Robot and machine builders keep asking us for a wrist gear they can run their cables straight through. I'd like us to make one: a housed hollow-shaft strain wave gear unit, 50:1, that they bolt into their own joint. They bring the motor, brake and encoder. Count on 1,500 a year, and we have to make it for about €420 apiece. We turn, mill, cut gears and grind in house. Castings, forgings, heat treatment, coatings, sheet work, sintering and plastics come from outside firms we know, and bearings, seals and fasteners from stockists.

It has to give 43 N m rated, 92 N m at every start and stop, and survive 151 N m in a crash, with the input at up to 3,600 rpm. The arm hangs on the unit with no other bearing, so allow for 129 N m of tilt. The arm mustn't show any backlash. Keep it within 125 mm diameter, 70 mm length and 2.5 kg. A 45 mm bundle of cables and hoses must pass through, inside a fixed sleeve that the customer supplies.

The customers' parts exist already. The housing takes twelve M4 bolts on a 102 mm circle, the arm twelve M4 on 76 mm, and the drive pulley six M3 on 60 mm. The unit works indoors in any position, sometimes in damp air, and may reach 70 °C. Grease mustn't get out at the arm or onto the cables. The pulley end sits under the customer's closed cover.

---

**What the arm and the motor put in**

At 151 N m the teeth carry 2 × 151 / 0.088 = 3.4 kN round their circle. I allow 390 N of that as thrust along the input shaft, either way. The input sees 151 / 50 = 3.0 N m before losses, so the shaft is sized by its hole and its bearings, not by torque. The hard cases are the flexing gear, which bends twice per input turn, and the 129 N m of tilt.

**One mesh round a 55 mm hole**

A 45 mm bundle in a sleeve wants clear room, so the bore is 55.1 mm from end to end. I weigh three layouts round it.

- A plain flexing ring between two internal gears is short, but it needs a second internal gear, a second mesh to pair without backlash and more wave bearing. That works against the €420.
- A flexing cup with its floor turned outward needs about 9 mm of diaphragm outside an 84.4 mm wall. That reaches 102 mm, exactly where the customer's bolts pass.
- A short cup with its floor turned inward needs one mesh, and its boss sits beside the bore. It is longer, but fits in 70 mm. I take this one.

The cup has 100 teeth and the fixed gear 102, so the ratio is 100 / 2 = 50, with the output turning backwards.

**A cup that bends 0.68 mm a side**

The cup has a bore of 84 mm, a 0.2 mm wall and a rim of about 0.8 mm under the teeth. Its diaphragm tapers from 0.38 mm at the 66 mm boss to 0.2 mm at 75 mm diameter, to spread the bending. Shear is highest at that 75 mm circle: 151,000 / (2π × 37.5² × 0.2) = 85 MPa. Bending matters more. With 27 mm from floor to mid-tooth I estimate 236 MPa either way against an endurable 460, still to be tested.

Hardening a 0.2 mm wall after cutting would warp it. So the cup is cut from 42CrMo4 tube bought at 42 HRC, then hobbed, ground and polished. The flanks run with a light preload, which means pairing each cup with a fixed gear by size over pins.

**The oval that drives it**

The cam is part of the input shaft, 69.40 × 66.68 mm. A separate cam would add a fit and a fastening inside a wall of 5.8 mm. It is finish-milled from the ground journals; oval grinding would cost more. Thin 100Cr6 rings, 68 × 84 × 8 mm, with 23 balls of 5.5 mm, carry the cup round it.

Two stock bearings hold the shaft: a 6712 inside the cup and a 6813 at the pulley end. At 3,600 rpm the larger runs at 75 × 3,600 = 270,000 mm/min, modest for grease. Thrust toward the arm ends on the holder's shoulder, and thrust the other way on a snap ring.

**Carrying the arm on one row**

Two ordinary bearings of 85 × 110 × 13 mm would cover the 102 mm bolt circle. A single row of crossed rollers takes tilt both ways in one track. There are 44 rollers of 5 mm on an 86 mm circle, half of them facing each way. The tilt puts 4 × 129 / (0.086 × 22) / cos 45° = 390 N on the worst one. The weight that causes it, say 1,290 N at 100 mm, adds 4 × 1,290 / 44 / cos 45° = 170 N. Over 3.7 mm of contact, 560 N is about 1,500 MPa before preload, against a static limit near 4,000. The 0.01 mm of preload adds at most some 700 N, which makes 1,500 × √(1,260 / 560) = 2,250 MPa.

A split outer ring would let the customer's bolts set the preload. I keep the ring whole and feed the rollers through an 8 mm hole, closed by a plug that is ground to its own ring. Both rings are 100Cr6 tube, drilled and tapped soft, with only the track and the lip seal's running face induction hardened.

**Getting 151 N m out through the boss**

Ten M3 screws on a 61 mm circle clamp cup, output flange and bearing holder. At 2 N m each pulls 2 / (0.2 × 0.003) = 3.3 kN. With friction of 0.125 the joint holds just under 130 N m: enough for 92, not for 151. Five 3 mm spring pins add 5 × 3.16 kN × 30.5 mm = 480 N m. Solid dowels would need exact holes to share the load; spring pins give.

**Fixed teeth and housing in one piece**

The fixed gear, the input housing and the flange are one 42CrMo4 turning, which saves a joint between teeth and bearing seat. Seat, skirt and joint face are ground in one holding, and the teeth are cut last from these. The customer's twelve bolts clamp it to the outer bearing ring. At 4 kN each and friction of 0.125 they hold 12 × 4 × 0.125 × 51 = 306 N m. Their heads sit on the arm side, because a 7 mm head on the other side would hit the 96 mm body.

At 1,500 a year, turning from tube beats paying for forging dies. Only the 66,000 roller spacers and the wave bearing's cage, both PA6, earn moulds. The snap ring is laser-cut.

**Grease, cables and what we buy**

An 84 × 94 × 5 lip seal closes the arm side, and O-rings the flange joint and the plug. Sealant closes the boss, and the 6712's non-contact seals the slit into the bore. The 6813 stays open under the customer's cover. We also buy the rollers, balls, pins and screws. There is no wiring of our own; the customer's sleeve keeps the cables off the turning bore.

**Putting it together**

1. Stand the output flange in the outer ring, feed in rollers and spacers, then fit plug, pin and lip seal.
2. Fit spring pins, cup and holder, and tighten the ten screws crosswise.
3. Aside, fill the wave bearing, snap on its cage and press in the cam. Press on the 6813, then the 6712, each with the shaft's other end on the anvil, so no press force passes a ball.
4. Pinch the cup oval and push this group in.
5. Lay in the O-ring, lower the fixed gear over the 6813 and fit four M2.5 screws. The teeth are hidden by now, so even input torque is the check that both meshes lie opposite each other.
6. Spring in the snap ring, measure the play and run in.

Cup and fixed gear are a pair, as are plug and outer ring, so the unit is exchanged whole.

**Against the brief**

- Ratio 50:1: met, 100 / 2.
- 43, 92 and 151 N m: to be tested. With the diaphragm 0.02 mm under its size, I estimate a little over 0.8 of the fatigue limit at 92 N m. A cup 5 mm shorter would save length, but with 22 mm instead of 27 from floor to mid-tooth the bending would be 290 MPa instead of 236, and the 0.8 would be 0.94. That is too close: if the cup tears, the arm drops, and a brake on the motor can't hold it. If the fatigue test doesn't show a usual margin, the cup also needs a stronger steel.
- 3,600 rpm: to be tested, for heat in the wave bearing.
- Tilt of 129 N m: met, 560 N on the worst roller before preload, with the weight that causes the tilt, and at most 2,250 of some 4,000 MPa with preload.
- No backlash: to be tested; it rests on the pairing.
- Diameter: met, 113 of 125 mm. Length: met, 67.5 of 70 mm, or 69.5 mm over the customer's bolt heads.
- Mass: met, 2.3 of 2.5 kg with grease. Fixed gear 0.55, outer ring 0.36, output flange 0.33, shaft 0.27, holder 0.20, cup 0.07 and the rest 0.33 make 2.1 kg.
- Cable bundle of 45 mm: met, 55.1 mm bore, with 5 mm a side for the sleeve.
- Bolt circles of 102, 76 and 60 mm: the holes match, but two questions to the customers are open. The M4 heads stand 2 mm past the output face, so the arm must clear them, or that face must move out 2 mm. The customer's bore over the 96 mm body leaves under 1 mm beside each thread; if their housings are bored smaller, the body must be slimmer.
- Damp and 70 °C: to be tested. The cage may grow from 77.5 to about 78.6 mm, inside 78.9.
- Grease kept from arm and cables: to be tested in every position; the 6712's seals don't touch, and if they leak, touching ones must replace them. The lip seal's running face must be hardened like the track.
- 1,500 a year: not shown; the machine hours per unit must be worked out. The processes need no large tooling.
- €420: not costed, which must be done before release. Tube blanks, the milled cam, the one-piece housing and stock bearings serve it.

Two more weak spots are mine. The wave bearing's inner ring is held toward the arm by its press fit alone, an estimated 520 N at the loosest against 390. A push-off test must confirm that, or the cam needs a stop on its arm side. And the output flange centres the cup over only 0.6 mm between broken edges; if the cup runs out, its socket must be deeper.

design.py (build123d, millimetres) builds the pieces and their assembly, and ends with product, the parts list, where each made piece names the folder of its shop programs. Its other words: bodies: what moves as one, the first standing still; joins: how the copies of a body hold; joints: a tree, each at 0 in the pose drawn; flexible: thin and springy; couples: gears, screws, belts and cables; order: each copy with the way it comes from, and how far; show: about six seconds of the product at work; stands: false if it is held, hung or bolted down; mounted: what a wall, door or bench holds; part_of: the larger machine; yearly: how many are made in a year; spec: the ratings, loads, sizes and flows of such a product; aside: pushed off its place meanwhile; tolerances: datums, sizes and fits that matter, by piece.

FILE: design.py
"""Hollow-shaft strain wave gear unit, size 32, 50:1: 43 N m rated, 92 N m repeated peak, 3,600 rpm at the input."""

from math import acos, cos, degrees, pi, radians, sin, sqrt, tan

from build123d import *


# Rings are built about Z. A size that ends in _Z is measured from the output face toward the input end.
BORE = 55.1
LENGTH = 67.5
EDGE = 0.3  # broken edges
LEAD_IN = 0.5  # pilots and seats
SLIP = 0.02  # comes off a pilot, or goes onto the hole that a dowel slides in
CLOSE_SLIP = 0.01  # comes off what is ground to centre the gear or to carry a track
PRESS = 0.02  # goes onto a journal: ISO 286 m5
DOWEL_PRESS = 0.03  # comes off a reamed hole
BALL_PLAY = 0.01  # in the two support bearings
PRELOAD = 0.01  # across a roller; it is set by the rollers' grade

FLANGE_D = 113
SKIRT_Z = 14
JOINT_Z = 18  # where it lies on the main outer ring
FLANGE_Z = 26.5
BODY_D = 96
BODY_R = 0.4
NOSE_D = 95.4
NOSE_Z = 51
MOUTH_Z = 63.5
CUP_ROOM_D = 90.4
FIXED_TEETH_Z, RUNOUT_Z, RUNOUT_WIDTH = 41.6, 50.4, 1.6  # the teeth, and the groove that their cutter runs out in
# ISO 273 medium for M4. The bolts go in from the output side, into the host's housing, which slides over the body
BOLT_CIRCLE, BOLTS, BOLT_HOLE = 102, 12, 4.5
FLANGE_SCREWS, FLANGE_SCREW_ANGLE = 4, 15
FLANGE_SCREW = 2.5
FLANGE_SCREW_LENGTH = 12
FLANGE_SCREW_HOLE = 2.9
FLANGE_THREAD_DEPTH, FLANGE_DRILL_DEPTH = 7, 8.5
COUNTERBORE_D, COUNTERBORE_DEPTH = 5, 2.7
O_RING_BORE, O_RING_CORD = 91, 1.5
GLAND_D, GLAND_DEPTH, GLAND_LIP = 95, 1.15, 1

MODULE, PRESSURE_ANGLE = 0.9, 25
FLEX_TEETH, FIXED_TEETH = 100, 102
RATIO = FLEX_TEETH / (FIXED_TEETH - FLEX_TEETH)
WAVE = 0.68  # the cam's lift a side; the cup flares, so its teeth lift 0.58 at their inner end and 0.78 at its mouth
FLEX_SHIFT, FLEX_THINNING, FLEX_TIP_D = -1.2, 0.38, 88.1
FLEX_ROOT_D = MODULE * (FLEX_TEETH + 2 * FLEX_SHIFT - 2.5)
# The flanks are lightly preloaded; each flexspline is paired with a circular spline by its size over pins
FIXED_SHIFT, FIXED_TIP_D, FIXED_ROOT_D = -1.77, 87.4, 90.1
FLEX_RELIEF, FIXED_RELIEF = (0.15, 0.45), (0.25, 0.5)  # a flank falls away so far over so much of its height
ROOT_ROUND = 0.3  # the height of a root's arc
TOOTH_CROWN = 0.03  # the flexspline's gaps lie so much deeper at both ends, so that its flaring teeth bear over their whole face
TEETH_Z = 42

# Flexspline: a short cup whose boss is the second ring in the bore. The diaphragm leaves the boss midway, with a pilot on each side.
# The wave bends it by 236 MPa either way; ground outside and polished inside, it endures 460. Rated torque and thrust add a steady 180.
BOSS_Z, CLAMP_Z = 16.8, 21.3
FLOOR_Z = 19
BOSS_D, CUP_BORE, CUP_WALL = 66, 84, 0.2
CUP_R = 0.5  # at both ends of the diaphragm
DIAPHRAGM_ROOT, DIAPHRAGM_THIN_D = 0.38, 75  # it tapers to the wall's thickness, and so bends evenly
DIAPHRAGM_BAND = 0.02  # either way on its thickness
CUP_END_Z, RIM_TAPER = 50, 2
RIM_D = FLEX_ROOT_D - 4 * TOOTH_CROWN  # where the taper meets the teeth

# Crossed roller bearing, whose inner ring is the output flange
PILOT_D, PILOT_Z = 110, 2
OUTPUT_D = 84
RECESS_D, RECESS_Z = 68, 7
RECESS_R = 0.8  # at the foot of the recess and of the seal's seat
OUTPUT_CIRCLE, OUTPUT_HOLES, OUTPUT_THREAD = 76, 12, 4
OUTPUT_THREAD_DEPTH, OUTPUT_DRILL_DEPTH = 7, 8.5
ROLLER_CIRCLE, ROLLER_Z = 86, 12.1
ROLLERS, ROLLER_D, ROLLER_LENGTH = 44, 5, 4.9
INNER_LAND_D, OUTER_LAND_D = 85, 87
SOCKET_D, INNER_END_Z = 69, 17.4  # outside the boss's socket the flange stands back from the diaphragm
TRACK_DEPTH = (ROLLER_D - PRELOAD) / sqrt(2)
RELIEF_WIDTH = 0.8  # for the wheel at the bottom of each track
SPACER_D, SPACER_LENGTH, SPACER_WEB = 4, 2.4, 1.05
SADDLE_ANGLE = 45  # from the spacer's gate on +X, whose scar so faces a free corner of the track
PLUG_D, PLUG_END_R, PLUG_ANGLE = 8, 54.7, 225
PLUG_RELIEF_ANGLE = 60
PLUG_LENGTH = PLUG_END_R - OUTER_LAND_D / 2
PLUG_RING_BORE, PLUG_RING_CORD, PLUG_RING_R = 6, 1, 53  # it sits outside the pin, and so never passes the pin's hole
PLUG_LEAD_IN, PLUG_LEAD_ANGLE = 1, 20  # the loading hole's mouth, for the O-ring (ISO 3601-2)
PLUG_GROOVE_D, PLUG_GROOVE_WIDTH = 6.4, 1.3
DOWEL_D, PLUG_PIN_LENGTH, PLUG_PIN_R, PLUG_PIN_Z = 3, 14, 50, 6.5  # it stands out and clocks the circular spline
DOWEL_DRILL, REAMER_ROOM = 2.8, 0.7
CLOCKING_DEPTH = 3
SEAL_D = 94
SEAL_WIDTH, SEAL_SEAT_Z = 5, 7.3
SEAL_TRACK_Z = 8

# Output flange, flexspline and bearing holder are centred by the boss alone, and screwed together.
# Friction holds 128 N m; for shocks, spring dowels (ISO 8752) that give to their holes' error of place hold 480 more.
BOSS_CIRCLE, BOSS_SCREWS, BOSS_SCREW = 61, 10, 3
BOSS_SCREW_LENGTH, BOSS_SCREW_HOLE = 20, 3.4
DOWELS, DOWEL_LENGTH, DOWEL_DEPTH, DOWEL_WALL, DOWEL_SLOT = 5, 10, 4, 0.6, 0.3
DOWEL_ANGLE = 180 / BOSS_SCREWS
DOWEL_ROOM_D, DOWEL_ROOM_DEPTH = 3.2, 2  # the dowels' ends clock the holder
HOLDER_FACE_Z = 29
HOLDER_D, HOLDER_BACK_Z, HOLDER_END_Z, HOLDER_BEVEL = 80, 20, 36, 2
HOLDER_SHOULDER_D = 72

# Input shaft on two ball bearings that locate it crosswise: the holder's shoulder takes thrust one way and the retaining ring the other.
# Their C3 clearance lets the cam centre itself in the mesh.
FRONT_BORE, FRONT_D, FRONT_WIDTH, FRONT_Z = 65, 85, 10, 51  # ISO 15, size 6813
FRONT_BALLS, FRONT_BALL, FRONT_RING = 23, 5.556, 2.6
REAR_BORE, REAR_D, REAR_WIDTH, REAR_Z = 60, 75, 7, 29.5  # size 6712
REAR_BALLS, REAR_BALL, REAR_RING = 28, 3.5, 2.4
REAR_SEAL, REAR_SEAL_SUNK, REAR_SEAL_GAP = 0.6, 0.2, 0.1  # its seals shut the grease off from the bore
INPUT_CIRCLE, INPUT_HOLES, INPUT_THREAD = 60, 6, 3
INPUT_THREAD_DEPTH, INPUT_DRILL_DEPTH = 6, 7.5
SHOULDER_D, SHOULDER_Z = 63, REAR_Z + REAR_WIDTH
CAM_D, CAM_PRESS, CAM_Z = 68, 0.035, 42  # the press alone holds the wave inner ring against thrust toward the output
CAM_BAND = 0.01  # either way on both of its axes
# The cam is finish-milled from the ground journals instead of being ground with them
CAM_LONG, CAM_SHORT = CAM_D + CAM_PRESS + 2 * WAVE, CAM_D + CAM_PRESS - 2 * WAVE
LOBES_D = CAM_D + 2 * WAVE + 2 * EDGE
COLLAR_D, COLLAR_Z = 71, 50

# Wave bearing: like the flexspline it stands round here, where the working one is sprung oval
WAVE_WIDTH, WAVE_BALLS, WAVE_BALL, WAVE_GROOVE = COLLAR_Z - CAM_Z, 23, 5.5, 0.6
WAVE_CIRCLE = (CAM_D + CUP_BORE) / 2
WAVE_Z = COLLAR_Z - WAVE_WIDTH / 2
WAVE_PLAY = 0.03  # radial clearance that is left once the cam has stretched the inner ring
WAVE_INNER_LAND = WAVE_CIRCLE - WAVE_BALL + 2 * WAVE_GROOVE - CAM_PRESS - WAVE_PLAY
WAVE_OUTER_LAND = WAVE_CIRCLE + WAVE_BALL - 2 * WAVE_GROOVE
WAVE_CROWN = 0.1  # the outer ring is barrelled, so that the flaring cup rocks on it and doesn't twist it
CONFORMITY = 0.52  # groove radius over ball diameter
CAGE_WALL, CAGE_BACK, CAGE_HEIGHT, CAGE_DRAFT = 2, 1.4, 7.1, 1  # it stays round and clears both oval rings
CAGE_SWELL = 0.5  # it is moulded so much under the ball circle, and grows to it with damp and heat
CAGE_CIRCLE = WAVE_CIRCLE - CAGE_SWELL
CAGE_POCKET = 6.3  # on the oval a ball runs ahead and falls behind by half the lift
CAGE_MOUTH, CLAW_SLOT, CLAW_ROOT = 5.1, 2.2, 1.8  # two claws snap over each ball
CAGE_MIDDLE = CAGE_BACK + CAGE_POCKET / 2

# Retaining ring
RING_BORE, RING_GAP, RING_TIP_D, RING_BEVEL = 79.5, 25, 83.5, 15
RING_THICKNESS, GROOVE_D = 1.2, 86.5
AXIAL_PLAY = 0.1
RING_D = GROOVE_D + 0.4  # free, so that it presses on the groove's bottom
GROOVE_Z = FRONT_Z + FRONT_WIDTH
GROOVE_WIDTH = RING_THICKNESS + AXIAL_PLAY

# ISO 261 coarse pitches; ISO 4762 heads and sockets
PITCH = {2.5: 0.45, 3: 0.5, 4: 0.7}
HEAD = {2.5: (4.5, 2), 3: (5.5, 2.5)}
DRILL_POINT = 140
THREAD_MOUTH = 0.2  # a tapped hole's countersink is so much wider than its thread

FIXED_TURN = 55
CAM_TURN = FIXED_TURN + 12 * 360 / FIXED_TEETH
OUTPUT_TURN = CAM_TURN - 4 * 360 / FLEX_TEETH
FRONT_CAGE_TURN = 9
RING_GAP_TURN = 231
PLUG_TURN = FIXED_TURN + PLUG_ANGLE

UP = (Align.CENTER, Align.CENTER, Align.MIN)
DOWN = (Align.CENTER, Align.CENTER, Align.MAX)


def half_section(*corners):
    """The sketch of a turned piece, from (diameter, z) corners."""
    with BuildSketch(Plane.XZ) as sketch:
        Polygon(*[(d / 2, z) for d, z in dict.fromkeys(corners)], align=None)
    return sketch.sketch


def rims(piece, *corners):
    """The circular edges round the axis at these (diameter, z) corners."""
    circles = piece.edges().filter_by(GeomType.CIRCLE)
    return [e for e in circles for d, z in corners if abs(2 * e.radius - d) < 1e-3 and (e.arc_center - Vector(0, 0, z)).length < 1e-3]


def polar(radius, angle):
    return radius * cos(radians(angle)), radius * sin(radians(angle))


def blind_hole(d, depth, drill, drill_depth):
    """A tapped or reamed hole from z = 0 down, with its countersink and the drilled hole beyond it."""
    point = drill / 2 / tan(radians(DRILL_POINT / 2))
    with BuildPart() as hole:
        revolve(half_section((0, 0), (d + THREAD_MOUTH, 0), (d, -THREAD_MOUTH / 2), (d, -depth), (drill, -depth),
                             (drill, -drill_depth), (0, -drill_depth - point)), Axis.Z)
    return hole.part


def tapped_hole(d, depth, drill_depth):
    return blind_hole(d, depth, d - PITCH[d], drill_depth)


def dowel_hole(d, depth):
    return blind_hole(d, depth, DOWEL_DRILL, depth + REAMER_ROOM)


def drilled_hole(d, depth):
    return blind_hole(d, depth, d, depth)


def track(land_d):
    """Corners of a 90 degree roller track with its relief, from the output side."""
    way = 1 if land_d > ROLLER_CIRCLE else -1
    mouth = TRACK_DEPTH - abs(land_d - ROLLER_CIRCLE) / 2
    bottom = round(ROLLER_CIRCLE + way * 2 * TRACK_DEPTH, 1)
    neck = ROLLER_CIRCLE + way * (2 * TRACK_DEPTH - RELIEF_WIDTH)
    side = [(land_d, mouth), (neck, RELIEF_WIDTH / 2), (bottom, RELIEF_WIDTH / 2)]
    return [(d, ROLLER_Z - z) for d, z in side] + [(d, ROLLER_Z + z) for d, z in reversed(side)]


def involute(teeth, shift, d, thinning=0):
    """Half the angle that an outer gear's tooth, or an inner gear's gap, spans at this diameter."""
    pressure = radians(PRESSURE_ANGLE)
    at_base = (pi / 2 + 2 * shift * tan(pressure) - thinning / MODULE) / teeth + tan(pressure) - pressure
    roll = acos(MODULE * teeth * cos(pressure) / d)
    return degrees(at_base - tan(roll) + roll)


def tooth_gap(half_angle, root_d, tip_d, relief):
    """The sketch of a gap on +X: a round root, two flanks, and the rounding of the tips, which runs out into the air."""
    way, (depth, height) = 1 if tip_d > root_d else -1, relief
    foot, knee = root_d + 2 * way * ROOT_ROUND, tip_d - 2 * way * height
    tip = polar(tip_d / 2, half_angle(tip_d) + degrees(2 * depth / tip_d))
    with BuildSketch() as sketch:
        with BuildLine():
            flank = ThreePointArc(*[polar(d / 2, half_angle(d)) for d in (foot, (foot + knee) / 2, knee)])
            rounding = TangentArc(flank @ 1, tip, tangent=flank % 1)
            run_out = Line(tip, rounding @ 1 + (rounding % 1) * height / 2)
            mirror(about=Plane.XZ)
            start, end = flank @ 0, run_out @ 1
            ThreePointArc(start, (root_d / 2, 0), (start.X, -start.Y))
            Line(end, (end.X, -end.Y))
        make_face()
    return sketch.sketch


def fixed_gap():
    return tooth_gap(lambda d: involute(FIXED_TEETH, FIXED_SHIFT, d), FIXED_ROOT_D, FIXED_TIP_D, FIXED_RELIEF)


def flex_gap():
    return tooth_gap(lambda d: 180 / FLEX_TEETH - involute(FLEX_TEETH, FLEX_SHIFT, d, FLEX_THINNING), FLEX_ROOT_D, FLEX_TIP_D, FLEX_RELIEF)


def make_circular_spline():
    """The front bearing's seat runs right through: its outer ring bears on the retaining ring only, and never on the teeth.
    The seat is H7 and slides over that ring, which enters it by a lead-in at its inner end"""
    gland_z, seat_z, gap = JOINT_Z + GLAND_DEPTH, RUNOUT_Z + RUNOUT_WIDTH, fixed_gap()
    pin_hole = dowel_hole(DOWEL_D + SLIP, CLOCKING_DEPTH)
    with BuildPart() as spline:
        revolve(half_section(
            (PILOT_D, SKIRT_Z), (FLANGE_D, SKIRT_Z), (FLANGE_D, FLANGE_Z), (BODY_D, FLANGE_Z), (BODY_D, NOSE_Z), (NOSE_D, NOSE_Z),
            (NOSE_D, MOUTH_Z), (FRONT_D, MOUTH_Z), (FRONT_D, seat_z), (CUP_ROOM_D, seat_z), (CUP_ROOM_D, RUNOUT_Z), (FIXED_TIP_D, RUNOUT_Z),
            (FIXED_TIP_D, FIXED_TEETH_Z), (CUP_ROOM_D, FIXED_TEETH_Z), (CUP_ROOM_D, gland_z), (GLAND_D, gland_z), (GLAND_D, JOINT_Z),
            (PILOT_D, JOINT_Z)), Axis.Z)
        chamfer(rims(spline, (PILOT_D, SKIRT_Z), (FLANGE_D, SKIRT_Z), (FLANGE_D, FLANGE_Z), (NOSE_D, MOUTH_Z), (FRONT_D, MOUTH_Z),
                     (CUP_ROOM_D, gland_z), (FIXED_TIP_D, FIXED_TEETH_Z), (FRONT_D, seat_z)), EDGE)
        fillet(rims(spline, (BODY_D, FLANGE_Z)), BODY_R)
        with Locations((0, 0, GROOVE_Z)):
            Cylinder(GROOVE_D / 2, GROOVE_WIDTH, align=UP, mode=Mode.SUBTRACT)
        with BuildSketch(Plane.XY.offset(JOINT_Z)):
            with PolarLocations(BOLT_CIRCLE / 2, BOLTS):
                Circle(BOLT_HOLE / 2)
        extrude(amount=FLANGE_Z - JOINT_Z, mode=Mode.SUBTRACT)
        with Locations((0, 0, FLANGE_Z)), PolarLocations(BOLT_CIRCLE / 2, FLANGE_SCREWS, FLANGE_SCREW_ANGLE):
            CounterBoreHole(FLANGE_SCREW_HOLE / 2, COUNTERBORE_D / 2, COUNTERBORE_DEPTH, FLANGE_Z - JOINT_Z)
        with Locations((*polar(PLUG_PIN_R, PLUG_ANGLE), JOINT_Z)):
            add(pin_hole, rotation=(180, 0, 0), mode=Mode.SUBTRACT)
        with BuildSketch(Plane.XY.offset(FIXED_TEETH_Z)):
            with PolarLocations(0, FIXED_TEETH):
                add(gap)
        extrude(amount=RUNOUT_Z - FIXED_TEETH_Z, mode=Mode.SUBTRACT)
    return spline.part


def make_main_outer_ring():
    pilot, lip_z = PILOT_D - SLIP, JOINT_Z + GLAND_LIP
    thread = tapped_hole(FLANGE_SCREW, FLANGE_THREAD_DEPTH, FLANGE_DRILL_DEPTH)
    pin_hole = dowel_hole(DOWEL_D - DOWEL_PRESS, JOINT_Z - PLUG_PIN_Z)
    loading = Plane((0, 0, ROLLER_Z), z_dir=polar(1, PLUG_ANGLE))
    with BuildPart() as ring:
        revolve(half_section(
            (O_RING_BORE, lip_z), (O_RING_BORE, JOINT_Z), (pilot, JOINT_Z), (pilot, PILOT_Z), (SEAL_D, PILOT_Z), (SEAL_D, SEAL_SEAT_Z),
            (OUTER_LAND_D, SEAL_SEAT_Z), *track(OUTER_LAND_D), (OUTER_LAND_D, lip_z)), Axis.Z)
        chamfer(rims(ring, (pilot, JOINT_Z), (pilot, PILOT_Z), (SEAL_D, PILOT_Z)), LEAD_IN)
        chamfer(rims(ring, (O_RING_BORE, lip_z), (OUTER_LAND_D, lip_z)), EDGE)
        fillet(rims(ring, (SEAL_D, SEAL_SEAT_Z)), RECESS_R)
        with Locations((0, 0, JOINT_Z)):
            with PolarLocations(BOLT_CIRCLE / 2, BOLTS):
                Hole(BOLT_HOLE / 2)
            with PolarLocations(BOLT_CIRCLE / 2, FLANGE_SCREWS, FLANGE_SCREW_ANGLE):
                add(thread, mode=Mode.SUBTRACT)
            with Locations(polar(PLUG_PIN_R, PLUG_ANGLE)):
                add(pin_hole, mode=Mode.SUBTRACT)
        with BuildSketch(loading):
            Circle(PLUG_D / 2)
        extrude(amount=PILOT_D / 2, mode=Mode.SUBTRACT)
        with Locations(loading.offset(PILOT_D / 2 - PLUG_LEAD_IN)):
            Cone(PLUG_D / 2, PLUG_D / 2 + PLUG_LEAD_IN * tan(radians(PLUG_LEAD_ANGLE)), PLUG_LEAD_IN, align=UP, mode=Mode.SUBTRACT)
    return ring.part


def make_output_flange():
    thread = tapped_hole(OUTPUT_THREAD, OUTPUT_THREAD_DEPTH, OUTPUT_DRILL_DEPTH)
    pin_hole = drilled_hole(DOWEL_D, DOWEL_DEPTH)
    with BuildPart() as flange:
        revolve(half_section(
            (RECESS_D, 0), (OUTPUT_D, 0), (OUTPUT_D, SEAL_TRACK_Z), (INNER_LAND_D, SEAL_TRACK_Z), *track(INNER_LAND_D),
            (INNER_LAND_D, INNER_END_Z), (SOCKET_D, INNER_END_Z), (SOCKET_D, JOINT_Z), (BOSS_D, JOINT_Z), (BOSS_D, BOSS_Z), (BORE, BOSS_Z),
            (BORE, RECESS_Z), (RECESS_D, RECESS_Z)), Axis.Z)
        chamfer(rims(flange, (OUTPUT_D, 0), (INNER_LAND_D, INNER_END_Z)), LEAD_IN)
        chamfer(rims(flange, (RECESS_D, 0), (BORE, RECESS_Z), (BORE, BOSS_Z), (BOSS_D, JOINT_Z)), EDGE)
        fillet(rims(flange, (RECESS_D, RECESS_Z)), RECESS_R)
        with PolarLocations(OUTPUT_CIRCLE / 2, OUTPUT_HOLES):
            add(thread, rotation=(180, 0, 0), mode=Mode.SUBTRACT)
        with Locations((0, 0, BOSS_Z)):
            with PolarLocations(BOSS_CIRCLE / 2, BOSS_SCREWS):
                Hole(BOSS_SCREW_HOLE / 2)
            with PolarLocations(BOSS_CIRCLE / 2, DOWELS, DOWEL_ANGLE):
                add(pin_hole, mode=Mode.SUBTRACT)
    return flange.part


def make_loading_plug():
    """It stands on its outer end. The track runs on flush across its inner end, with a notch for the wheel at its bottom.
    Each plug is ground to its own outer ring, and stays with it."""
    side = [(z - ROLLER_Z, PLUG_END_R - d / 2) for d, z in track(ROLLER_CIRCLE + SLIP)[:2]]
    notch = 0, side[1][1] - RELIEF_WIDTH / 2 / tan(radians(PLUG_RELIEF_ANGLE / 2))
    with BuildPart() as plug:
        Cylinder((PLUG_D - CLOSE_SLIP) / 2, PLUG_LENGTH, align=UP)
        chamfer(rims(plug, (PLUG_D - CLOSE_SLIP, 0)), EDGE)
        with BuildSketch(Plane.XY.offset(PLUG_END_R - PLUG_RING_R)):
            Circle(PLUG_D / 2)
            Circle(PLUG_GROOVE_D / 2, mode=Mode.SUBTRACT)
        extrude(amount=PLUG_GROOVE_WIDTH / 2, both=True, mode=Mode.SUBTRACT)
        with BuildSketch(Plane.XZ):
            Polygon(*side, notch, *[(-x, z) for x, z in reversed(side)], align=None)
        revolve(axis=Axis((0, 0, PLUG_END_R), (1, 0, 0)), mode=Mode.SUBTRACT)
        with Locations((0, 0, PLUG_END_R - PLUG_PIN_R)):
            Cylinder(DOWEL_D / 2, PLUG_D, rotation=(0, 90, 0), mode=Mode.SUBTRACT)
    return plug.part


def make_roller_spacer():
    """A saddle on each side, square to each other like the rollers."""
    reach = (ROLLER_D + SPACER_WEB) / 2
    with BuildPart() as spacer:
        Cylinder(SPACER_D / 2, SPACER_LENGTH)
        with Locations(Rot(0, 0, SADDLE_ANGLE)), Locations(Location((0, 0, reach), (0, 90, 0)), Location((0, 0, -reach), (90, 0, 0))):
            Cylinder(ROLLER_D / 2, ROLLER_LENGTH, mode=Mode.SUBTRACT)
    return spacer.part


def make_flexspline():
    """It is drawn round, as it is cut. In the unit the cam springs its rim out by WAVE, into mesh at two places."""
    boss, outside, root_z, back_z = BOSS_D - CLOSE_SLIP, CUP_BORE + 2 * CUP_WALL, FLOOR_Z - DIAPHRAGM_ROOT, FLOOR_Z - CUP_WALL
    half_face = (CUP_END_Z - TEETH_Z) / 2
    crown_r = half_face ** 2 / (2 * TOOTH_CROWN)
    crown_axis, sweep_angle = Axis((FLEX_ROOT_D / 2 - crown_r, 0, 0), (0, 1, 0)), degrees((half_face + EDGE) / crown_r)
    profile = flex_gap().rotate(crown_axis, -sweep_angle)
    with BuildPart() as gap:
        revolve(profile, crown_axis, 2 * sweep_angle)
    with BuildPart() as cup:
        revolve(half_section(
            (BORE, BOSS_Z), (boss, BOSS_Z), (boss, root_z), (DIAPHRAGM_THIN_D, back_z), (outside, back_z),
            (outside, TEETH_Z - RIM_TAPER), (RIM_D, TEETH_Z), (FLEX_TIP_D, TEETH_Z), (FLEX_TIP_D, CUP_END_Z), (CUP_BORE, CUP_END_Z),
            (CUP_BORE, FLOOR_Z), (boss, FLOOR_Z), (boss, CLAMP_Z), (BORE, CLAMP_Z)), Axis.Z)
        fillet(rims(cup, (CUP_BORE, FLOOR_Z), (boss, root_z), (boss, FLOOR_Z)), CUP_R)
        fillet(rims(cup, (outside, back_z)), CUP_R + CUP_WALL)
        chamfer(rims(cup, (BORE, BOSS_Z), (boss, BOSS_Z), (BORE, CLAMP_Z), (boss, CLAMP_Z), (CUP_BORE, CUP_END_Z), (FLEX_TIP_D, CUP_END_Z)), EDGE)
        with PolarLocations(BOSS_CIRCLE / 2, BOSS_SCREWS):
            Hole(BOSS_SCREW_HOLE / 2)
        with PolarLocations(BOSS_CIRCLE / 2, DOWELS, DOWEL_ANGLE):
            Hole(DOWEL_D / 2)
        with Locations((0, 0, TEETH_Z + half_face)), PolarLocations(0, FLEX_TEETH, 180 / FLEX_TEETH):
            add(gap.part, mode=Mode.SUBTRACT)
    return cup.part


def make_bearing_holder():
    """It sits over the flexspline's boss and clamps it, and carries the inner end of the input shaft."""
    pin_hole = drilled_hole(DOWEL_ROOM_D, DOWEL_ROOM_DEPTH)
    with BuildPart() as holder:
        revolve(half_section(
            (BORE, CLAMP_Z), (BOSS_D, CLAMP_Z), (BOSS_D, HOLDER_BACK_Z), (HOLDER_D, HOLDER_BACK_Z), (HOLDER_D, HOLDER_END_Z),
            (REAR_D, HOLDER_END_Z), (REAR_D, REAR_Z), (HOLDER_SHOULDER_D, REAR_Z), (HOLDER_SHOULDER_D, HOLDER_FACE_Z), (BORE, HOLDER_FACE_Z)), Axis.Z)
        chamfer(rims(holder, (HOLDER_D, HOLDER_BACK_Z)), HOLDER_BEVEL)
        chamfer(rims(holder, (BORE, CLAMP_Z), (BOSS_D, HOLDER_BACK_Z), (HOLDER_D, HOLDER_END_Z), (REAR_D, HOLDER_END_Z), (BORE, HOLDER_FACE_Z)), EDGE)
        with PolarLocations(BOSS_CIRCLE / 2, BOSS_SCREWS):
            Hole(BOSS_SCREW / 2)
        with Locations((0, 0, CLAMP_Z)), PolarLocations(BOSS_CIRCLE / 2, DOWELS, DOWEL_ANGLE):
            add(pin_hole, rotation=(180, 0, 0), mode=Mode.SUBTRACT)
    return holder.part


def make_input_shaft():
    rear, front = REAR_BORE + PRESS, FRONT_BORE + PRESS
    thread = tapped_hole(INPUT_THREAD, INPUT_THREAD_DEPTH, INPUT_DRILL_DEPTH)
    with BuildPart() as shaft:
        revolve(half_section((BORE, REAR_Z), (rear, REAR_Z), (rear, SHOULDER_Z), (SHOULDER_D, SHOULDER_Z), (SHOULDER_D, CAM_Z), (LOBES_D, CAM_Z),
                             (LOBES_D, COLLAR_Z), (COLLAR_D, COLLAR_Z), (COLLAR_D, FRONT_Z), (front, FRONT_Z), (front, LENGTH), (BORE, LENGTH)), Axis.Z)
        chamfer(rims(shaft, (BORE, REAR_Z), (rear, REAR_Z), (front, LENGTH), (BORE, LENGTH)), EDGE)
        chamfer(rims(shaft, (LOBES_D, CAM_Z)), WAVE + EDGE)  # leads the round ring onto the lobes
        with BuildSketch(Plane.XY.offset(CAM_Z)):
            Circle(COLLAR_D / 2)
            Ellipse(CAM_LONG / 2, CAM_SHORT / 2, mode=Mode.SUBTRACT)
        extrude(amount=COLLAR_Z - CAM_Z, mode=Mode.SUBTRACT)
        with Locations((0, 0, LENGTH)), PolarLocations(INPUT_CIRCLE / 2, INPUT_HOLES):
            add(thread, mode=Mode.SUBTRACT)
    return shaft.part


def wave_groove(land_d):
    """Three (diameter, z) points of the ball groove in a wave bearing ring."""
    half = sqrt(WAVE_GROOVE * (2 * CONFORMITY * WAVE_BALL - WAVE_GROOVE))
    return [(land_d, -half), (land_d + (2 if land_d > WAVE_CIRCLE else -2) * WAVE_GROOVE, 0), (land_d, half)]


def wave_ring(seat_d, land_d, crown=0):
    """It is drawn round, as it is ground. In the unit the cam, whose lobes are drawn into the inner ring, springs it oval."""
    edge, land, side = seat_d / 2 - crown, land_d / 2, WAVE_WIDTH / 2
    groove = [(d / 2, z) for d, z in wave_groove(land_d)]
    with BuildPart() as ring:
        with BuildSketch(Plane.XZ):
            with BuildLine():
                ThreePointArc(*groove)
                for lip, z in ((groove[0], -side), (groove[-1], side)):
                    Polyline(lip, (land, z), (edge, z))
                if crown:
                    ThreePointArc((edge, -side), (seat_d / 2, 0), (edge, side))
                else:
                    Line((edge, -side), (edge, side))
            make_face()
        revolve(axis=Axis.Z)
        chamfer(rims(ring, (2 * edge, -side), (2 * edge, side)), EDGE)
    return ring.part


def make_wave_inner_ring():
    return wave_ring(CAM_D, WAVE_INNER_LAND)


def make_wave_outer_ring():
    return wave_ring(CUP_BORE - CLOSE_SLIP, WAVE_OUTER_LAND, WAVE_CROWN)


def round_the_cage(steps):
    """Upright planes across the cage's wall, one for each ball, so many ball steps on from it."""
    return [Plane.YZ.rotated((0, 0, 360 * (k + steps) / WAVE_BALLS)).offset(WAVE_CIRCLE / 2) for k in range(WAVE_BALLS)]


def wave_comb():
    """The cage as it is moulded, with its back on z = 0. A slot splits each prong into two claws, which spring aside for the ball."""
    lean = CAGE_HEIGHT * tan(radians(CAGE_DRAFT))
    mouth, slot = CAGE_MOUTH / 2, CLAW_SLOT / 2
    lip_z = CAGE_MIDDLE + sqrt((CAGE_POCKET / 2) ** 2 - mouth ** 2)
    flare = mouth + (CAGE_HEIGHT - lip_z) / 2
    inside, outside = CAGE_CIRCLE - CAGE_WALL, CAGE_CIRCLE + CAGE_WALL
    with BuildPart() as comb:
        revolve(half_section((inside, 0), (outside, 0), (outside - 2 * lean, CAGE_HEIGHT), (inside + 2 * lean, CAGE_HEIGHT)), Axis.Z)
        with BuildSketch(*round_the_cage(0)):
            with BuildLine():
                ThreePointArc((-mouth, CAGE_MIDDLE), (0, CAGE_MIDDLE - mouth), (mouth, CAGE_MIDDLE))
                Polyline((mouth, CAGE_MIDDLE), (mouth, lip_z), (flare, CAGE_HEIGHT), (-flare, CAGE_HEIGHT), (-mouth, lip_z), (-mouth, CAGE_MIDDLE))
            make_face()
        extrude(amount=CAGE_WALL, both=True, mode=Mode.SUBTRACT)
        with BuildSketch(*round_the_cage(0.5)):
            with BuildLine():
                ThreePointArc((-slot, CLAW_ROOT + slot), (0, CLAW_ROOT), (slot, CLAW_ROOT + slot))
                Polyline((slot, CLAW_ROOT + slot), (slot + lean, CAGE_HEIGHT), (-slot - lean, CAGE_HEIGHT), (-slot, CLAW_ROOT + slot))
            make_face()
        extrude(amount=CAGE_WALL, both=True, mode=Mode.SUBTRACT)
    return comb.part


def make_wave_cage():
    comb = wave_comb()
    with BuildPart() as cage:
        add(comb)
        with Locations((0, 0, CAGE_MIDDLE)), PolarLocations(WAVE_CIRCLE / 2, WAVE_BALLS):
            Cylinder(CAGE_POCKET / 2, 2 * CAGE_WALL, rotation=(0, 90, 0), mode=Mode.SUBTRACT)
    return cage.part


def make_retaining_ring():
    """The gap lies on +X; each end is bevelled so that a blade gets behind it."""
    end = RING_GAP / 2
    with BuildPart() as ring:
        with BuildSketch():
            with BuildLine():
                ThreePointArc(polar(RING_BORE / 2, end), (-RING_BORE / 2, 0), polar(RING_BORE / 2, -end))
                ThreePointArc(polar(RING_D / 2, end + RING_BEVEL), (-RING_D / 2, 0), polar(RING_D / 2, -end - RING_BEVEL))
                for way in (1, -1):
                    Polyline(polar(RING_BORE / 2, way * end), polar(RING_TIP_D / 2, way * end), polar(RING_D / 2, way * (end + RING_BEVEL)))
            make_face()
        extrude(amount=RING_THICKNESS, dir=(0, 0, 1))
    return ring.part


def make_bearing_ring(seat_d, land_d, width, circle, ball):
    with BuildPart() as ring:
        revolve(half_section((seat_d, -width / 2), (land_d, -width / 2), (land_d, width / 2), (seat_d, width / 2)), Axis.Z)
        fillet(rims(ring, (seat_d, -width / 2), (seat_d, width / 2)), LEAD_IN)
        chamfer(rims(ring, (land_d, -width / 2), (land_d, width / 2)), EDGE / 2)
        Torus(circle / 2, (ball + BALL_PLAY) / 2, mode=Mode.SUBTRACT)
    return ring.part


def make_rear_bearing_seal():
    """A rubber-clad disc in the outer ring, whose lip just clears the inner one."""
    with BuildPart() as seal:
        Cylinder(REAR_D / 2 - REAR_RING, REAR_SEAL)
        Hole(REAR_BORE / 2 + REAR_RING + REAR_SEAL_GAP)
    return seal.part


def make_ribbon_cage(circle, ball, balls):
    """Two pressed halves, riveted between the balls."""
    strip, band, pocket, head = 0.09 * ball, 0.52 * ball, 0.51 * ball, 0.18 * ball
    with BuildPart() as hoop:
        Sphere(pocket + strip)
        Box(2 * ball, 2 * ball, band + strip, mode=Mode.INTERSECT)
    with BuildPart() as rivet:
        Cylinder(head, 5 * strip)
        fillet(rivet.edges().filter_by(GeomType.CIRCLE), strip)
    with BuildPart() as cage:
        Cylinder((circle + band) / 2, 2 * strip)
        Hole((circle - band) / 2)
        with PolarLocations(circle / 2, balls):
            add(hoop.part, rotation=(0, 90, 0))
            Sphere(pocket, rotation=(0, 90, 0), mode=Mode.SUBTRACT)
        with PolarLocations(circle / 2, balls, 180 / balls):
            add(rivet.part)
    return cage.part


def make_ball(d):
    with BuildPart() as ball:
        Sphere(d / 2)
    return ball.part


def make_roller():
    with BuildPart() as roller:
        Cylinder(ROLLER_D / 2, ROLLER_LENGTH)
        chamfer(roller.edges().filter_by(GeomType.CIRCLE), EDGE)
    return roller.part


def make_dowel(length):
    with BuildPart() as dowel:
        Cylinder(DOWEL_D / 2, length, align=UP)
        chamfer(dowel.edges().filter_by(GeomType.CIRCLE), EDGE)
    return dowel.part


def make_spring_dowel():
    """It has its fitted size; free, it is 0.4 thicker."""
    with BuildPart() as dowel:
        Cylinder(DOWEL_D / 2, DOWEL_LENGTH, align=UP)
        chamfer(dowel.edges().filter_by(GeomType.CIRCLE), EDGE)
        Hole(DOWEL_D / 2 - DOWEL_WALL)
        Box(DOWEL_D, DOWEL_SLOT, DOWEL_LENGTH, align=(Align.MIN, Align.CENTER, Align.MIN), mode=Mode.SUBTRACT)
    return dowel.part


def make_screw(d, length):
    head, key = HEAD[d]
    with BuildPart() as screw:
        Cylinder(head / 2, d, align=UP)
        Cylinder(d / 2, length, align=DOWN)
        chamfer(rims(screw, (head, d), (d, -length)), d / 10)
        with BuildSketch(Plane.XY.offset(d)):
            RegularPolygon(key / 2, 6, major_radius=False)
        extrude(amount=-0.55 * d, mode=Mode.SUBTRACT)
    return screw.part


def make_lip_seal():
    """Its closed face, with the dust lip, lies on z = 0, and its lip points to the grease. Lip and rubber jacket have their free sizes (ISO 6194-1)."""
    lip, dust_lip, heel, jacket = OUTPUT_D - 1.2, OUTPUT_D + 0.2, OUTPUT_D + 2, SEAL_D + 0.25
    with BuildPart() as seal:
        revolve(half_section((dust_lip, 0), (heel, 0.5), (heel + 0.8, 0.5), (heel + 1.6, 0), (jacket, 0), (jacket, SEAL_WIDTH),
                             (SEAL_D - 2.6, SEAL_WIDTH), (SEAL_D - 2.6, 1.3), (heel + 1.6, 1.3), (heel + 0.8, 2.6), (heel + 1.4, 4.4),
                             (OUTPUT_D + 1.2, 4.4), (lip, 3.6), (heel, 1.3), (dust_lip, 0.5)), Axis.Z)
        chamfer(rims(seal, (jacket, 0), (jacket, SEAL_WIDTH)), LEAD_IN)
    return seal.part


def make_o_ring(bore, cord):
    with BuildPart() as ring:
        Torus((bore + cord) / 2, cord / 2)
    return ring.part


# The unit lies on its side, with the input end toward -y.
CENTRE = [0, 0, FLANGE_D / 2]
TO_INPUT, TO_OUTPUT = [0, -1, 0], [0, 1, 0]
UNIT = Location(CENTRE, (90, 0, 0))
FIXED = UNIT * Rot(0, 0, FIXED_TURN)
INPUT = UNIT * Rot(0, 0, CAM_TURN)
OUTPUT = UNIT * Rot(0, 0, OUTPUT_TURN)
LOADING = FIXED * Location((0, 0, ROLLER_Z), PLUG_ANGLE)
PLUG = LOADING * Location((PLUG_END_R, 0, 0), (0, -90, 0))
FRONT = UNIT * Location((0, 0, FRONT_Z + FRONT_WIDTH / 2), FRONT_CAGE_TURN)
REAR = UNIT * Pos(0, 0, REAR_Z + REAR_WIDTH / 2)
MESH = INPUT * Pos(0, 0, WAVE_Z)
FRONT_CIRCLE, REAR_CIRCLE = (FRONT_BORE + FRONT_D) / 2, (REAR_BORE + REAR_D) / 2
ROLLER_STEP = 360 / ROLLERS


def ring_of(frame, circle, count, z=0, angle=0):
    return [frame * Pos(0, 0, z) * place for place in PolarLocations(circle / 2, count, angle)]


def in_track(steps, tilt):
    """A place in the roller track, so many roller steps on from the loading hole."""
    return LOADING * Rot(0, 0, steps * ROLLER_STEP) * Pos(ROLLER_CIRCLE / 2, 0, 0) * Rot(0, tilt, 0)


def after_roller(k):
    """A spacer's place: on the shortest line between the axes of this roller and the next."""
    half = ROLLER_STEP / 2
    radius = ROLLER_CIRCLE / 2 * cos(radians(half)) / (1 + sin(radians(half)) ** 2)
    return LOADING * Rot(0, 0, k * ROLLER_STEP + half) * Location((radius, 0, 0), (half * (-1) ** k, 135 + 90 * k, 0)) * Rot(90, 0, -SADDLE_ANGLE)


def copies(name, count):
    return [f"{name}-{k + 1}" for k in range(count)]


def outward(angle, length=1):
    x, z = polar(length, angle)
    return [x, 0, z]


def fed_in(steps):
    """A roller or spacer goes through the loading hole, then along the track to its place."""
    name = f"{'Roller spacer' if steps % 1 else 'Roller'}-{int(steps % ROLLERS) + 1}"
    return {"put": [name], "turn": {"at": CENTRE, "axis": TO_INPUT, "angle": -steps * ROLLER_STEP}, "from": outward(PLUG_TURN), "travel": 20}


def filled_in(steps):
    """A wave ball goes in at the wide side while the inner ring is pushed off centre, then along the groove to its place."""
    return {"put": [f"Wave ball-{steps % WAVE_BALLS + 1}"], "turn": {"at": CENTRE, "axis": TO_INPUT, "angle": -steps * 360 / WAVE_BALLS},
            "aside": {"Wave inner ring-1": outward(CAM_TURN, -4 * WAVE_GROOVE)}, "path": [outward(CAM_TURN, -2 * WAVE_GROOVE), [0, -15, 0]]}


def hinge(body, on, place):
    return {"name": body, "type": "hinge", "on": on, "moves": body, "at": list(place.position), "axis": list(place.z_axis.direction)}


def rolling(row, spin, element, ring, drive, circle, d, contact=0, outer_speed=0):
    """The couples of a row of balls or rollers, stated for its first one, that rolls on both rings without slip."""
    inner_track = circle - d * cos(radians(contact))
    carried = outer_speed + (1 - outer_speed) * inner_track / (2 * circle)
    both = {"drive": drive, "between": [element, ring], "friction": True, "planet": True}
    return [{"follows": row, "ratio": carried, **both}, {"follows": spin, "ratio": (carried - 1) * inner_track / d, **both}]

if __name__ == "__main__":
    roller, spacer, dowel = make_roller(), make_roller_spacer(), make_spring_dowel()
    wave_ball, front_ball, rear_ball = make_ball(WAVE_BALL), make_ball(FRONT_BALL), make_ball(REAR_BALL)
    boss_screw, flange_screw = make_screw(BOSS_SCREW, BOSS_SCREW_LENGTH), make_screw(FLANGE_SCREW, FLANGE_SCREW_LENGTH)
    front_outer = make_bearing_ring(FRONT_D, FRONT_D - 2 * FRONT_RING, FRONT_WIDTH, FRONT_CIRCLE, FRONT_BALL)
    front_inner = make_bearing_ring(FRONT_BORE, FRONT_BORE + 2 * FRONT_RING, FRONT_WIDTH, FRONT_CIRCLE, FRONT_BALL)
    rear_outer = make_bearing_ring(REAR_D, REAR_D - 2 * REAR_RING, REAR_WIDTH, REAR_CIRCLE, REAR_BALL)
    rear_inner = make_bearing_ring(REAR_BORE, REAR_BORE + 2 * REAR_RING, REAR_WIDTH, REAR_CIRCLE, REAR_BALL)
    rear_seal = make_rear_bearing_seal()
    assembly = Compound(children=[
        FIXED * make_circular_spline(),  # Circular spline-1
        FIXED * make_main_outer_ring(),  # Main outer ring-1
        PLUG * make_loading_plug(),  # Loading plug-1
        PLUG * Pos(0, 0, PLUG_END_R - PLUG_RING_R) * make_o_ring(PLUG_RING_BORE, PLUG_RING_CORD),  # Plug O-ring-1
        FIXED * Pos(*polar(PLUG_PIN_R, PLUG_ANGLE), PLUG_PIN_Z) * make_dowel(PLUG_PIN_LENGTH),  # Plug pin-1
        FIXED * Pos(0, 0, SEAL_SEAT_Z - SEAL_WIDTH) * make_lip_seal(),  # Lip seal-1
        FIXED * Pos(0, 0, JOINT_Z + GLAND_DEPTH / 2) * make_o_ring(O_RING_BORE, O_RING_CORD),  # O-ring-1
        *[p * flange_screw for p in ring_of(FIXED, BOLT_CIRCLE, FLANGE_SCREWS, FLANGE_Z - COUNTERBORE_DEPTH, FLANGE_SCREW_ANGLE)],  # Flange screw
        *[in_track(k, 45 + 90 * k) * roller for k in range(ROLLERS)],  # Roller
        *[after_roller(k) * spacer for k in range(ROLLERS)],  # Roller spacer
        OUTPUT * make_output_flange(),  # Output flange-1
        OUTPUT * make_flexspline(),  # Flexspline-1
        OUTPUT * make_bearing_holder(),  # Bearing holder-1
        *[p * dowel for p in ring_of(OUTPUT, BOSS_CIRCLE, DOWELS, BOSS_Z - DOWEL_DEPTH, DOWEL_ANGLE)],  # Boss dowel
        *[p * Rot(180, 0, 0) * boss_screw for p in ring_of(OUTPUT, BOSS_CIRCLE, BOSS_SCREWS, RECESS_Z)],  # Boss screw
        INPUT * make_input_shaft(),  # Input shaft-1
        MESH * make_wave_inner_ring(),  # Wave inner ring-1
        MESH * make_wave_outer_ring(),  # Wave outer ring-1
        *[p * wave_ball for p in ring_of(MESH, WAVE_CIRCLE, WAVE_BALLS)],  # Wave ball
        MESH * Location((0, 0, CAGE_BACK + WAVE_BALL / 2 + BALL_PLAY), (180, 0, 0)) * make_wave_cage(),  # Wave cage-1
        FRONT * front_outer,  # Front bearing outer ring-1
        FRONT * front_inner,  # Front bearing inner ring-1
        FRONT * make_ribbon_cage(FRONT_CIRCLE, FRONT_BALL, FRONT_BALLS),  # Front bearing cage-1
        *[p * front_ball for p in ring_of(FRONT, FRONT_CIRCLE, FRONT_BALLS)],  # Front bearing ball
        REAR * rear_outer,  # Rear bearing outer ring-1
        REAR * rear_inner,  # Rear bearing inner ring-1
        REAR * make_ribbon_cage(REAR_CIRCLE, REAR_BALL, REAR_BALLS),  # Rear bearing cage-1
        *[p * rear_ball for p in ring_of(REAR, REAR_CIRCLE, REAR_BALLS)],  # Rear bearing ball
        *[REAR * Pos(0, 0, way * ((REAR_WIDTH - REAR_SEAL) / 2 - REAR_SEAL_SUNK)) * rear_seal for way in (-1, 1)],  # Rear bearing seal
        UNIT * Location((0, 0, GROOVE_Z + AXIAL_PLAY), RING_GAP_TURN) * make_retaining_ring(),  # Retaining ring-1
    ])

FRONT_BEARING = {"bought": "deep groove ball bearing 6813 C3, open, 65 x 85 x 10", "material": "bearing steel 100Cr6", "finish": "steel"}
REAR_BEARING = {**FRONT_BEARING, "bought": "deep groove ball bearing 6712-2RZ C3, non-contact seals on both sides, 60 x 75 x 7"}
WAVE_ROW = [*copies("Wave ball", WAVE_BALLS), "Wave cage-1"]
FRONT_ROW = [*copies("Front bearing ball", FRONT_BALLS), "Front bearing cage-1"]
REAR_ROW = [*copies("Rear bearing ball", REAR_BALLS), "Rear bearing cage-1"]
REAR_OUTER = ["Rear bearing outer ring-1", *copies("Rear bearing seal", 2)]

product = {
    "name": "Hollow-shaft strain wave gear unit, size 32, 50:1",
    "yearly": 1500,
    "pieces": {
        "Circular spline": {"folder": "circular_spline", "material": "alloy steel 42CrMo4", "finish": "blackened steel"},
        "Main outer ring": {"folder": "main_outer_ring", "material": "bearing steel 100Cr6", "finish": "blackened steel"},
        "Output flange": {"folder": "output_flange", "material": "bearing steel 100Cr6", "finish": "blackened steel"},
        "Loading plug": {"folder": "loading_plug", "material": "bearing steel 100Cr6", "finish": "blackened steel"},
        "Roller spacer": {"folder": "roller_spacer", "material": "PA6", "finish": "white plastic"},
        "Flexspline": {"folder": "flexspline", "material": "alloy steel 42CrMo4", "finish": "steel", "flexible": True},
        "Bearing holder": {"folder": "bearing_holder", "material": "steel C45", "finish": "steel"},
        "Input shaft": {"folder": "input_shaft", "material": "alloy steel 42CrMo4", "finish": "steel"},
        "Wave inner ring": {"folder": "wave_inner_ring", "material": "bearing steel 100Cr6", "finish": "steel"},
        "Wave outer ring": {"folder": "wave_outer_ring", "material": "bearing steel 100Cr6", "finish": "steel"},
        "Wave cage": {"folder": "wave_cage", "material": "PA6", "finish": "#c9b27c plastic"},
        "Retaining ring": {"folder": "retaining_ring", "material": "spring steel", "finish": "dark grey steel"},
        "Roller": {"bought": "cylindrical bearing roller 5 x 4.9", "material": "bearing steel 100Cr6", "finish": "steel"},
        "Wave ball": {"bought": f"BALL {WAVE_BALL}"},
        "Front bearing outer ring": FRONT_BEARING,
        "Front bearing inner ring": FRONT_BEARING,
        "Front bearing cage": FRONT_BEARING,
        "Front bearing ball": FRONT_BEARING,
        "Rear bearing outer ring": REAR_BEARING,
        "Rear bearing inner ring": REAR_BEARING,
        "Rear bearing cage": REAR_BEARING,
        "Rear bearing ball": REAR_BEARING,
        "Rear bearing seal": {**REAR_BEARING, "material": "rubber NBR", "finish": "black rubber"},
        "Lip seal": {"bought": "rotary shaft seal 84 x 94 x 5, NBR", "material": "rubber NBR", "finish": "black rubber", "grams": 12},
        "O-ring": {"bought": f"ORING {O_RING_BORE}x{O_RING_CORD}", "material": "rubber NBR"},
        "Plug O-ring": {"bought": f"ORING {PLUG_RING_BORE}x{PLUG_RING_CORD}", "material": "rubber NBR"},
        "Plug pin": {"bought": f"ISO2338 {DOWEL_D}x{PLUG_PIN_LENGTH}"},
        "Boss dowel": {"bought": f"slotted spring pin ISO 8752 {DOWEL_D} x {DOWEL_LENGTH}", "material": "spring steel", "finish": "steel"},
        # Class 12.9, with thread locker: M3 at 2 N m, M2.5 at 1.1. Locker, the sealant under the boss and the grease aren't drawn
        "Boss screw": {"bought": f"ISO4762 M{BOSS_SCREW}x{BOSS_SCREW_LENGTH}", "finish": "steel"},
        "Flange screw": {"bought": f"ISO4762 M{FLANGE_SCREW}x{FLANGE_SCREW_LENGTH}", "finish": "steel"},
    },
    "bodies": {
        "housing": ["Circular spline-1", "Main outer ring-1"],
        "input": ["Input shaft-1", "Front bearing inner ring-1", "Rear bearing inner ring-1", "Wave inner ring-1"],
        # The wave outer ring isn't fixed to the output: the sprung cup grips it at the lobes, and it creeps
        "output": ["Output flange-1", "Flexspline-1", "Bearing holder-1", *REAR_OUTER, "Wave outer ring-1",
                   *copies("Boss dowel", DOWELS), *copies("Boss screw", BOSS_SCREWS)],
        "roller row": [*copies("Roller", ROLLERS)[1:], *copies("Roller spacer", ROLLERS)],
        "roller": ["Roller-1"],
        "wave cage": WAVE_ROW[1:],
        "wave ball": WAVE_ROW[:1],
        "front cage": FRONT_ROW[1:],
        "front ball": FRONT_ROW[:1],
        "rear cage": REAR_ROW[1:],
        "rear ball": REAR_ROW[:1],
    },
    # Two endless axes and four rolling rows. Every ball and roller spins like the first of its row, and the input floats by AXIAL_PLAY
    "joints": [
        hinge("input", "housing", MESH),
        hinge("output", "housing", LOADING),
        hinge("roller row", "housing", LOADING), hinge("roller", "roller row", in_track(0, 45)),
        hinge("wave cage", "housing", MESH), hinge("wave ball", "wave cage", MESH * Pos(WAVE_CIRCLE / 2, 0, 0)),
        hinge("front cage", "housing", FRONT), hinge("front ball", "front cage", FRONT * Pos(FRONT_CIRCLE / 2, 0, 0)),
        hinge("rear cage", "housing", REAR), hinge("rear ball", "rear cage", REAR * Pos(REAR_CIRCLE / 2, 0, 0)),
    ],
    "couples": [
        # The shaft has no teeth: through the wave bearing its cam holds the flexspline's teeth in the circular spline's
        {"follows": "output", "drive": "input", "ratio": -1 / RATIO, "between": ["Flexspline-1", "Input shaft-1"]},
        # These rows only idle between their rings and drive nothing; the wave balls run on an oval
        *rolling("wave cage", "wave ball", WAVE_ROW[0], "Wave outer ring-1", "input", WAVE_CIRCLE, WAVE_BALL, outer_speed=-1 / RATIO),
        *rolling("roller row", "roller", "Roller-1", "Output flange-1", "output", ROLLER_CIRCLE, ROLLER_D, contact=45),
        *rolling("front cage", "front ball", FRONT_ROW[0], "Front bearing inner ring-1", "input", FRONT_CIRCLE, FRONT_BALL),
        *rolling("rear cage", "rear ball", REAR_ROW[0], "Rear bearing inner ring-1", "input", REAR_CIRCLE, REAR_BALL, outer_speed=-1 / RATIO),
    ],
    "joins": [
        ["Plug pin-1", "Main outer ring-1", "press"],
        ["Lip seal-1", "Main outer ring-1", "press"],
        *[[pin, piece, "press"] for pin in copies("Boss dowel", DOWELS) for piece in ("Output flange-1", "Flexspline-1")],
        *[["Wave cage-1", ball, "snap"] for ball in copies("Wave ball", WAVE_BALLS)[1:]],
        ["Wave inner ring-1", "Input shaft-1", "press"],
        ["Front bearing inner ring-1", "Input shaft-1", "press"],
        ["Rear bearing inner ring-1", "Input shaft-1", "press"],
        ["Retaining ring-1", "Circular spline-1", "snap"],
    ],
    "order": [
        {"put": ["Main outer ring-1"]},
        {"put": ["Output flange-1"], "from": TO_INPUT, "travel": 25},
        *[fed_in(k / 2) for k in sorted(range(1 - ROLLERS, ROLLERS + 1), key=abs, reverse=True) if k],
        # For the last roller the whole row closes up, not only the two spacers beside it
        {"put": ["Roller-1"], "from": outward(PLUG_TURN), "travel": 20,
         "aside": {"Roller spacer-1": outward(PLUG_TURN + 90, 0.8), f"Roller spacer-{ROLLERS}": outward(PLUG_TURN - 90, 0.8)}},
        {"group": "plug", "steps": [{"put": ["Loading plug-1"]}, {"put": ["Plug O-ring-1"], "from": outward(PLUG_TURN), "travel": 12}]},
        {"put": ["@plug"], "from": outward(PLUG_TURN), "travel": 20},
        {"put": ["Plug pin-1"], "from": TO_INPUT, "travel": 20},
        {"put": ["Lip seal-1"], "from": TO_OUTPUT, "travel": 15},
        {"put": copies("Boss dowel", DOWELS), "from": TO_INPUT, "travel": 15},
        {"put": ["Flexspline-1"], "from": TO_INPUT, "travel": 20},
        {"put": ["Bearing holder-1"], "from": TO_INPUT, "travel": 40},
        {"put": copies("Boss screw", BOSS_SCREWS), "from": TO_OUTPUT, "travel": 35},
        {"group": "wave generator", "steps": [
            {"put": ["Wave outer ring-1"]},
            {"put": ["Wave inner ring-1"], "from": TO_INPUT, "travel": 15},
            *[filled_in(k) for k in sorted(range(-(WAVE_BALLS // 2), WAVE_BALLS // 2 + 1), key=abs, reverse=True)],
            {"put": ["Wave cage-1"], "from": TO_INPUT, "travel": 15},
            # From here on the wave rings are oval, and so is the cup once it is pinched over them
            {"put": ["Input shaft-1"], "from": TO_INPUT, "travel": 30},
            # Each support bearing is pressed on by its inner ring, with the shaft's other end on the anvil
            {"put": ["Front bearing inner ring-1", "Front bearing outer ring-1", *FRONT_ROW], "from": TO_INPUT, "travel": 25},
            {"put": ["Rear bearing inner ring-1", *REAR_OUTER, *REAR_ROW], "from": TO_OUTPUT, "travel": 15},
        ]},
        {"put": ["@wave generator"], "from": TO_INPUT, "travel": 30},
        {"put": ["O-ring-1"], "from": TO_INPUT, "travel": 55},
        {"put": ["Circular spline-1"], "from": TO_INPUT, "travel": 60},
        {"put": copies("Flange screw", FLANGE_SCREWS), "from": TO_INPUT, "travel": 60},
        {"put": ["Retaining ring-1"], "from": TO_INPUT, "travel": 15},
    ],
    "show": [{"move": {"input": 360}, "seconds": 1.5}, {"move": {"input": 180 * RATIO}, "seconds": 5, "steady": True}],
    # It is sold without motor, brake, encoder or cables; the host bolts it down and leads its own cables through the bore
    "stands": False,
    "mounted": ["Circular spline-1"],  # the host's twelve bolts clamp it and the main outer ring together
    "part_of": "robot joint",
    "tolerances": {
        # The cup is measured on its floor and its pilot; the diaphragm's back is placed from the floor
        "Flexspline": {"datums": [[(DIAPHRAGM_THIN_D + CUP_BORE) / 4, 0, FLOOR_Z], [(BOSS_D - CLOSE_SLIP) / 2, 0, INNER_END_Z]],
                       "features": [{"at": [(DIAPHRAGM_THIN_D + CUP_BORE) / 4, 0, FLOOR_Z - CUP_WALL], "place": DIAPHRAGM_BAND}]},
        "Wave inner ring": {"features": [{"at": [CAM_D / 2, 0, 0], "size": "H5"}]},
    },
    "spec": {
        "size": [FLANGE_D, LENGTH, FLANGE_D],
        "grams": 2260,
        "mates": [["Main outer ring-1", f"PCD {BOLT_CIRCLE}"], ["Output flange-1", f"PCD {OUTPUT_CIRCLE}"], ["Input shaft-1", f"PCD {INPUT_CIRCLE}"]],
        # Momentary peak torque, the wave generator's thrust at that torque, and 129 N m of tilt from 100 in front of the rollers
        "loads": [{"joint": "output", "newton_metres": 151},
                  {"on": "Input shaft-1", "newtons": 390, "way": TO_INPUT},
                  {"on": "Output flange-1", "newtons": 1290, "way": [0, 0, -1], "at": [0, 100 - ROLLER_Z, FLANGE_D / 2]}],
    },
}
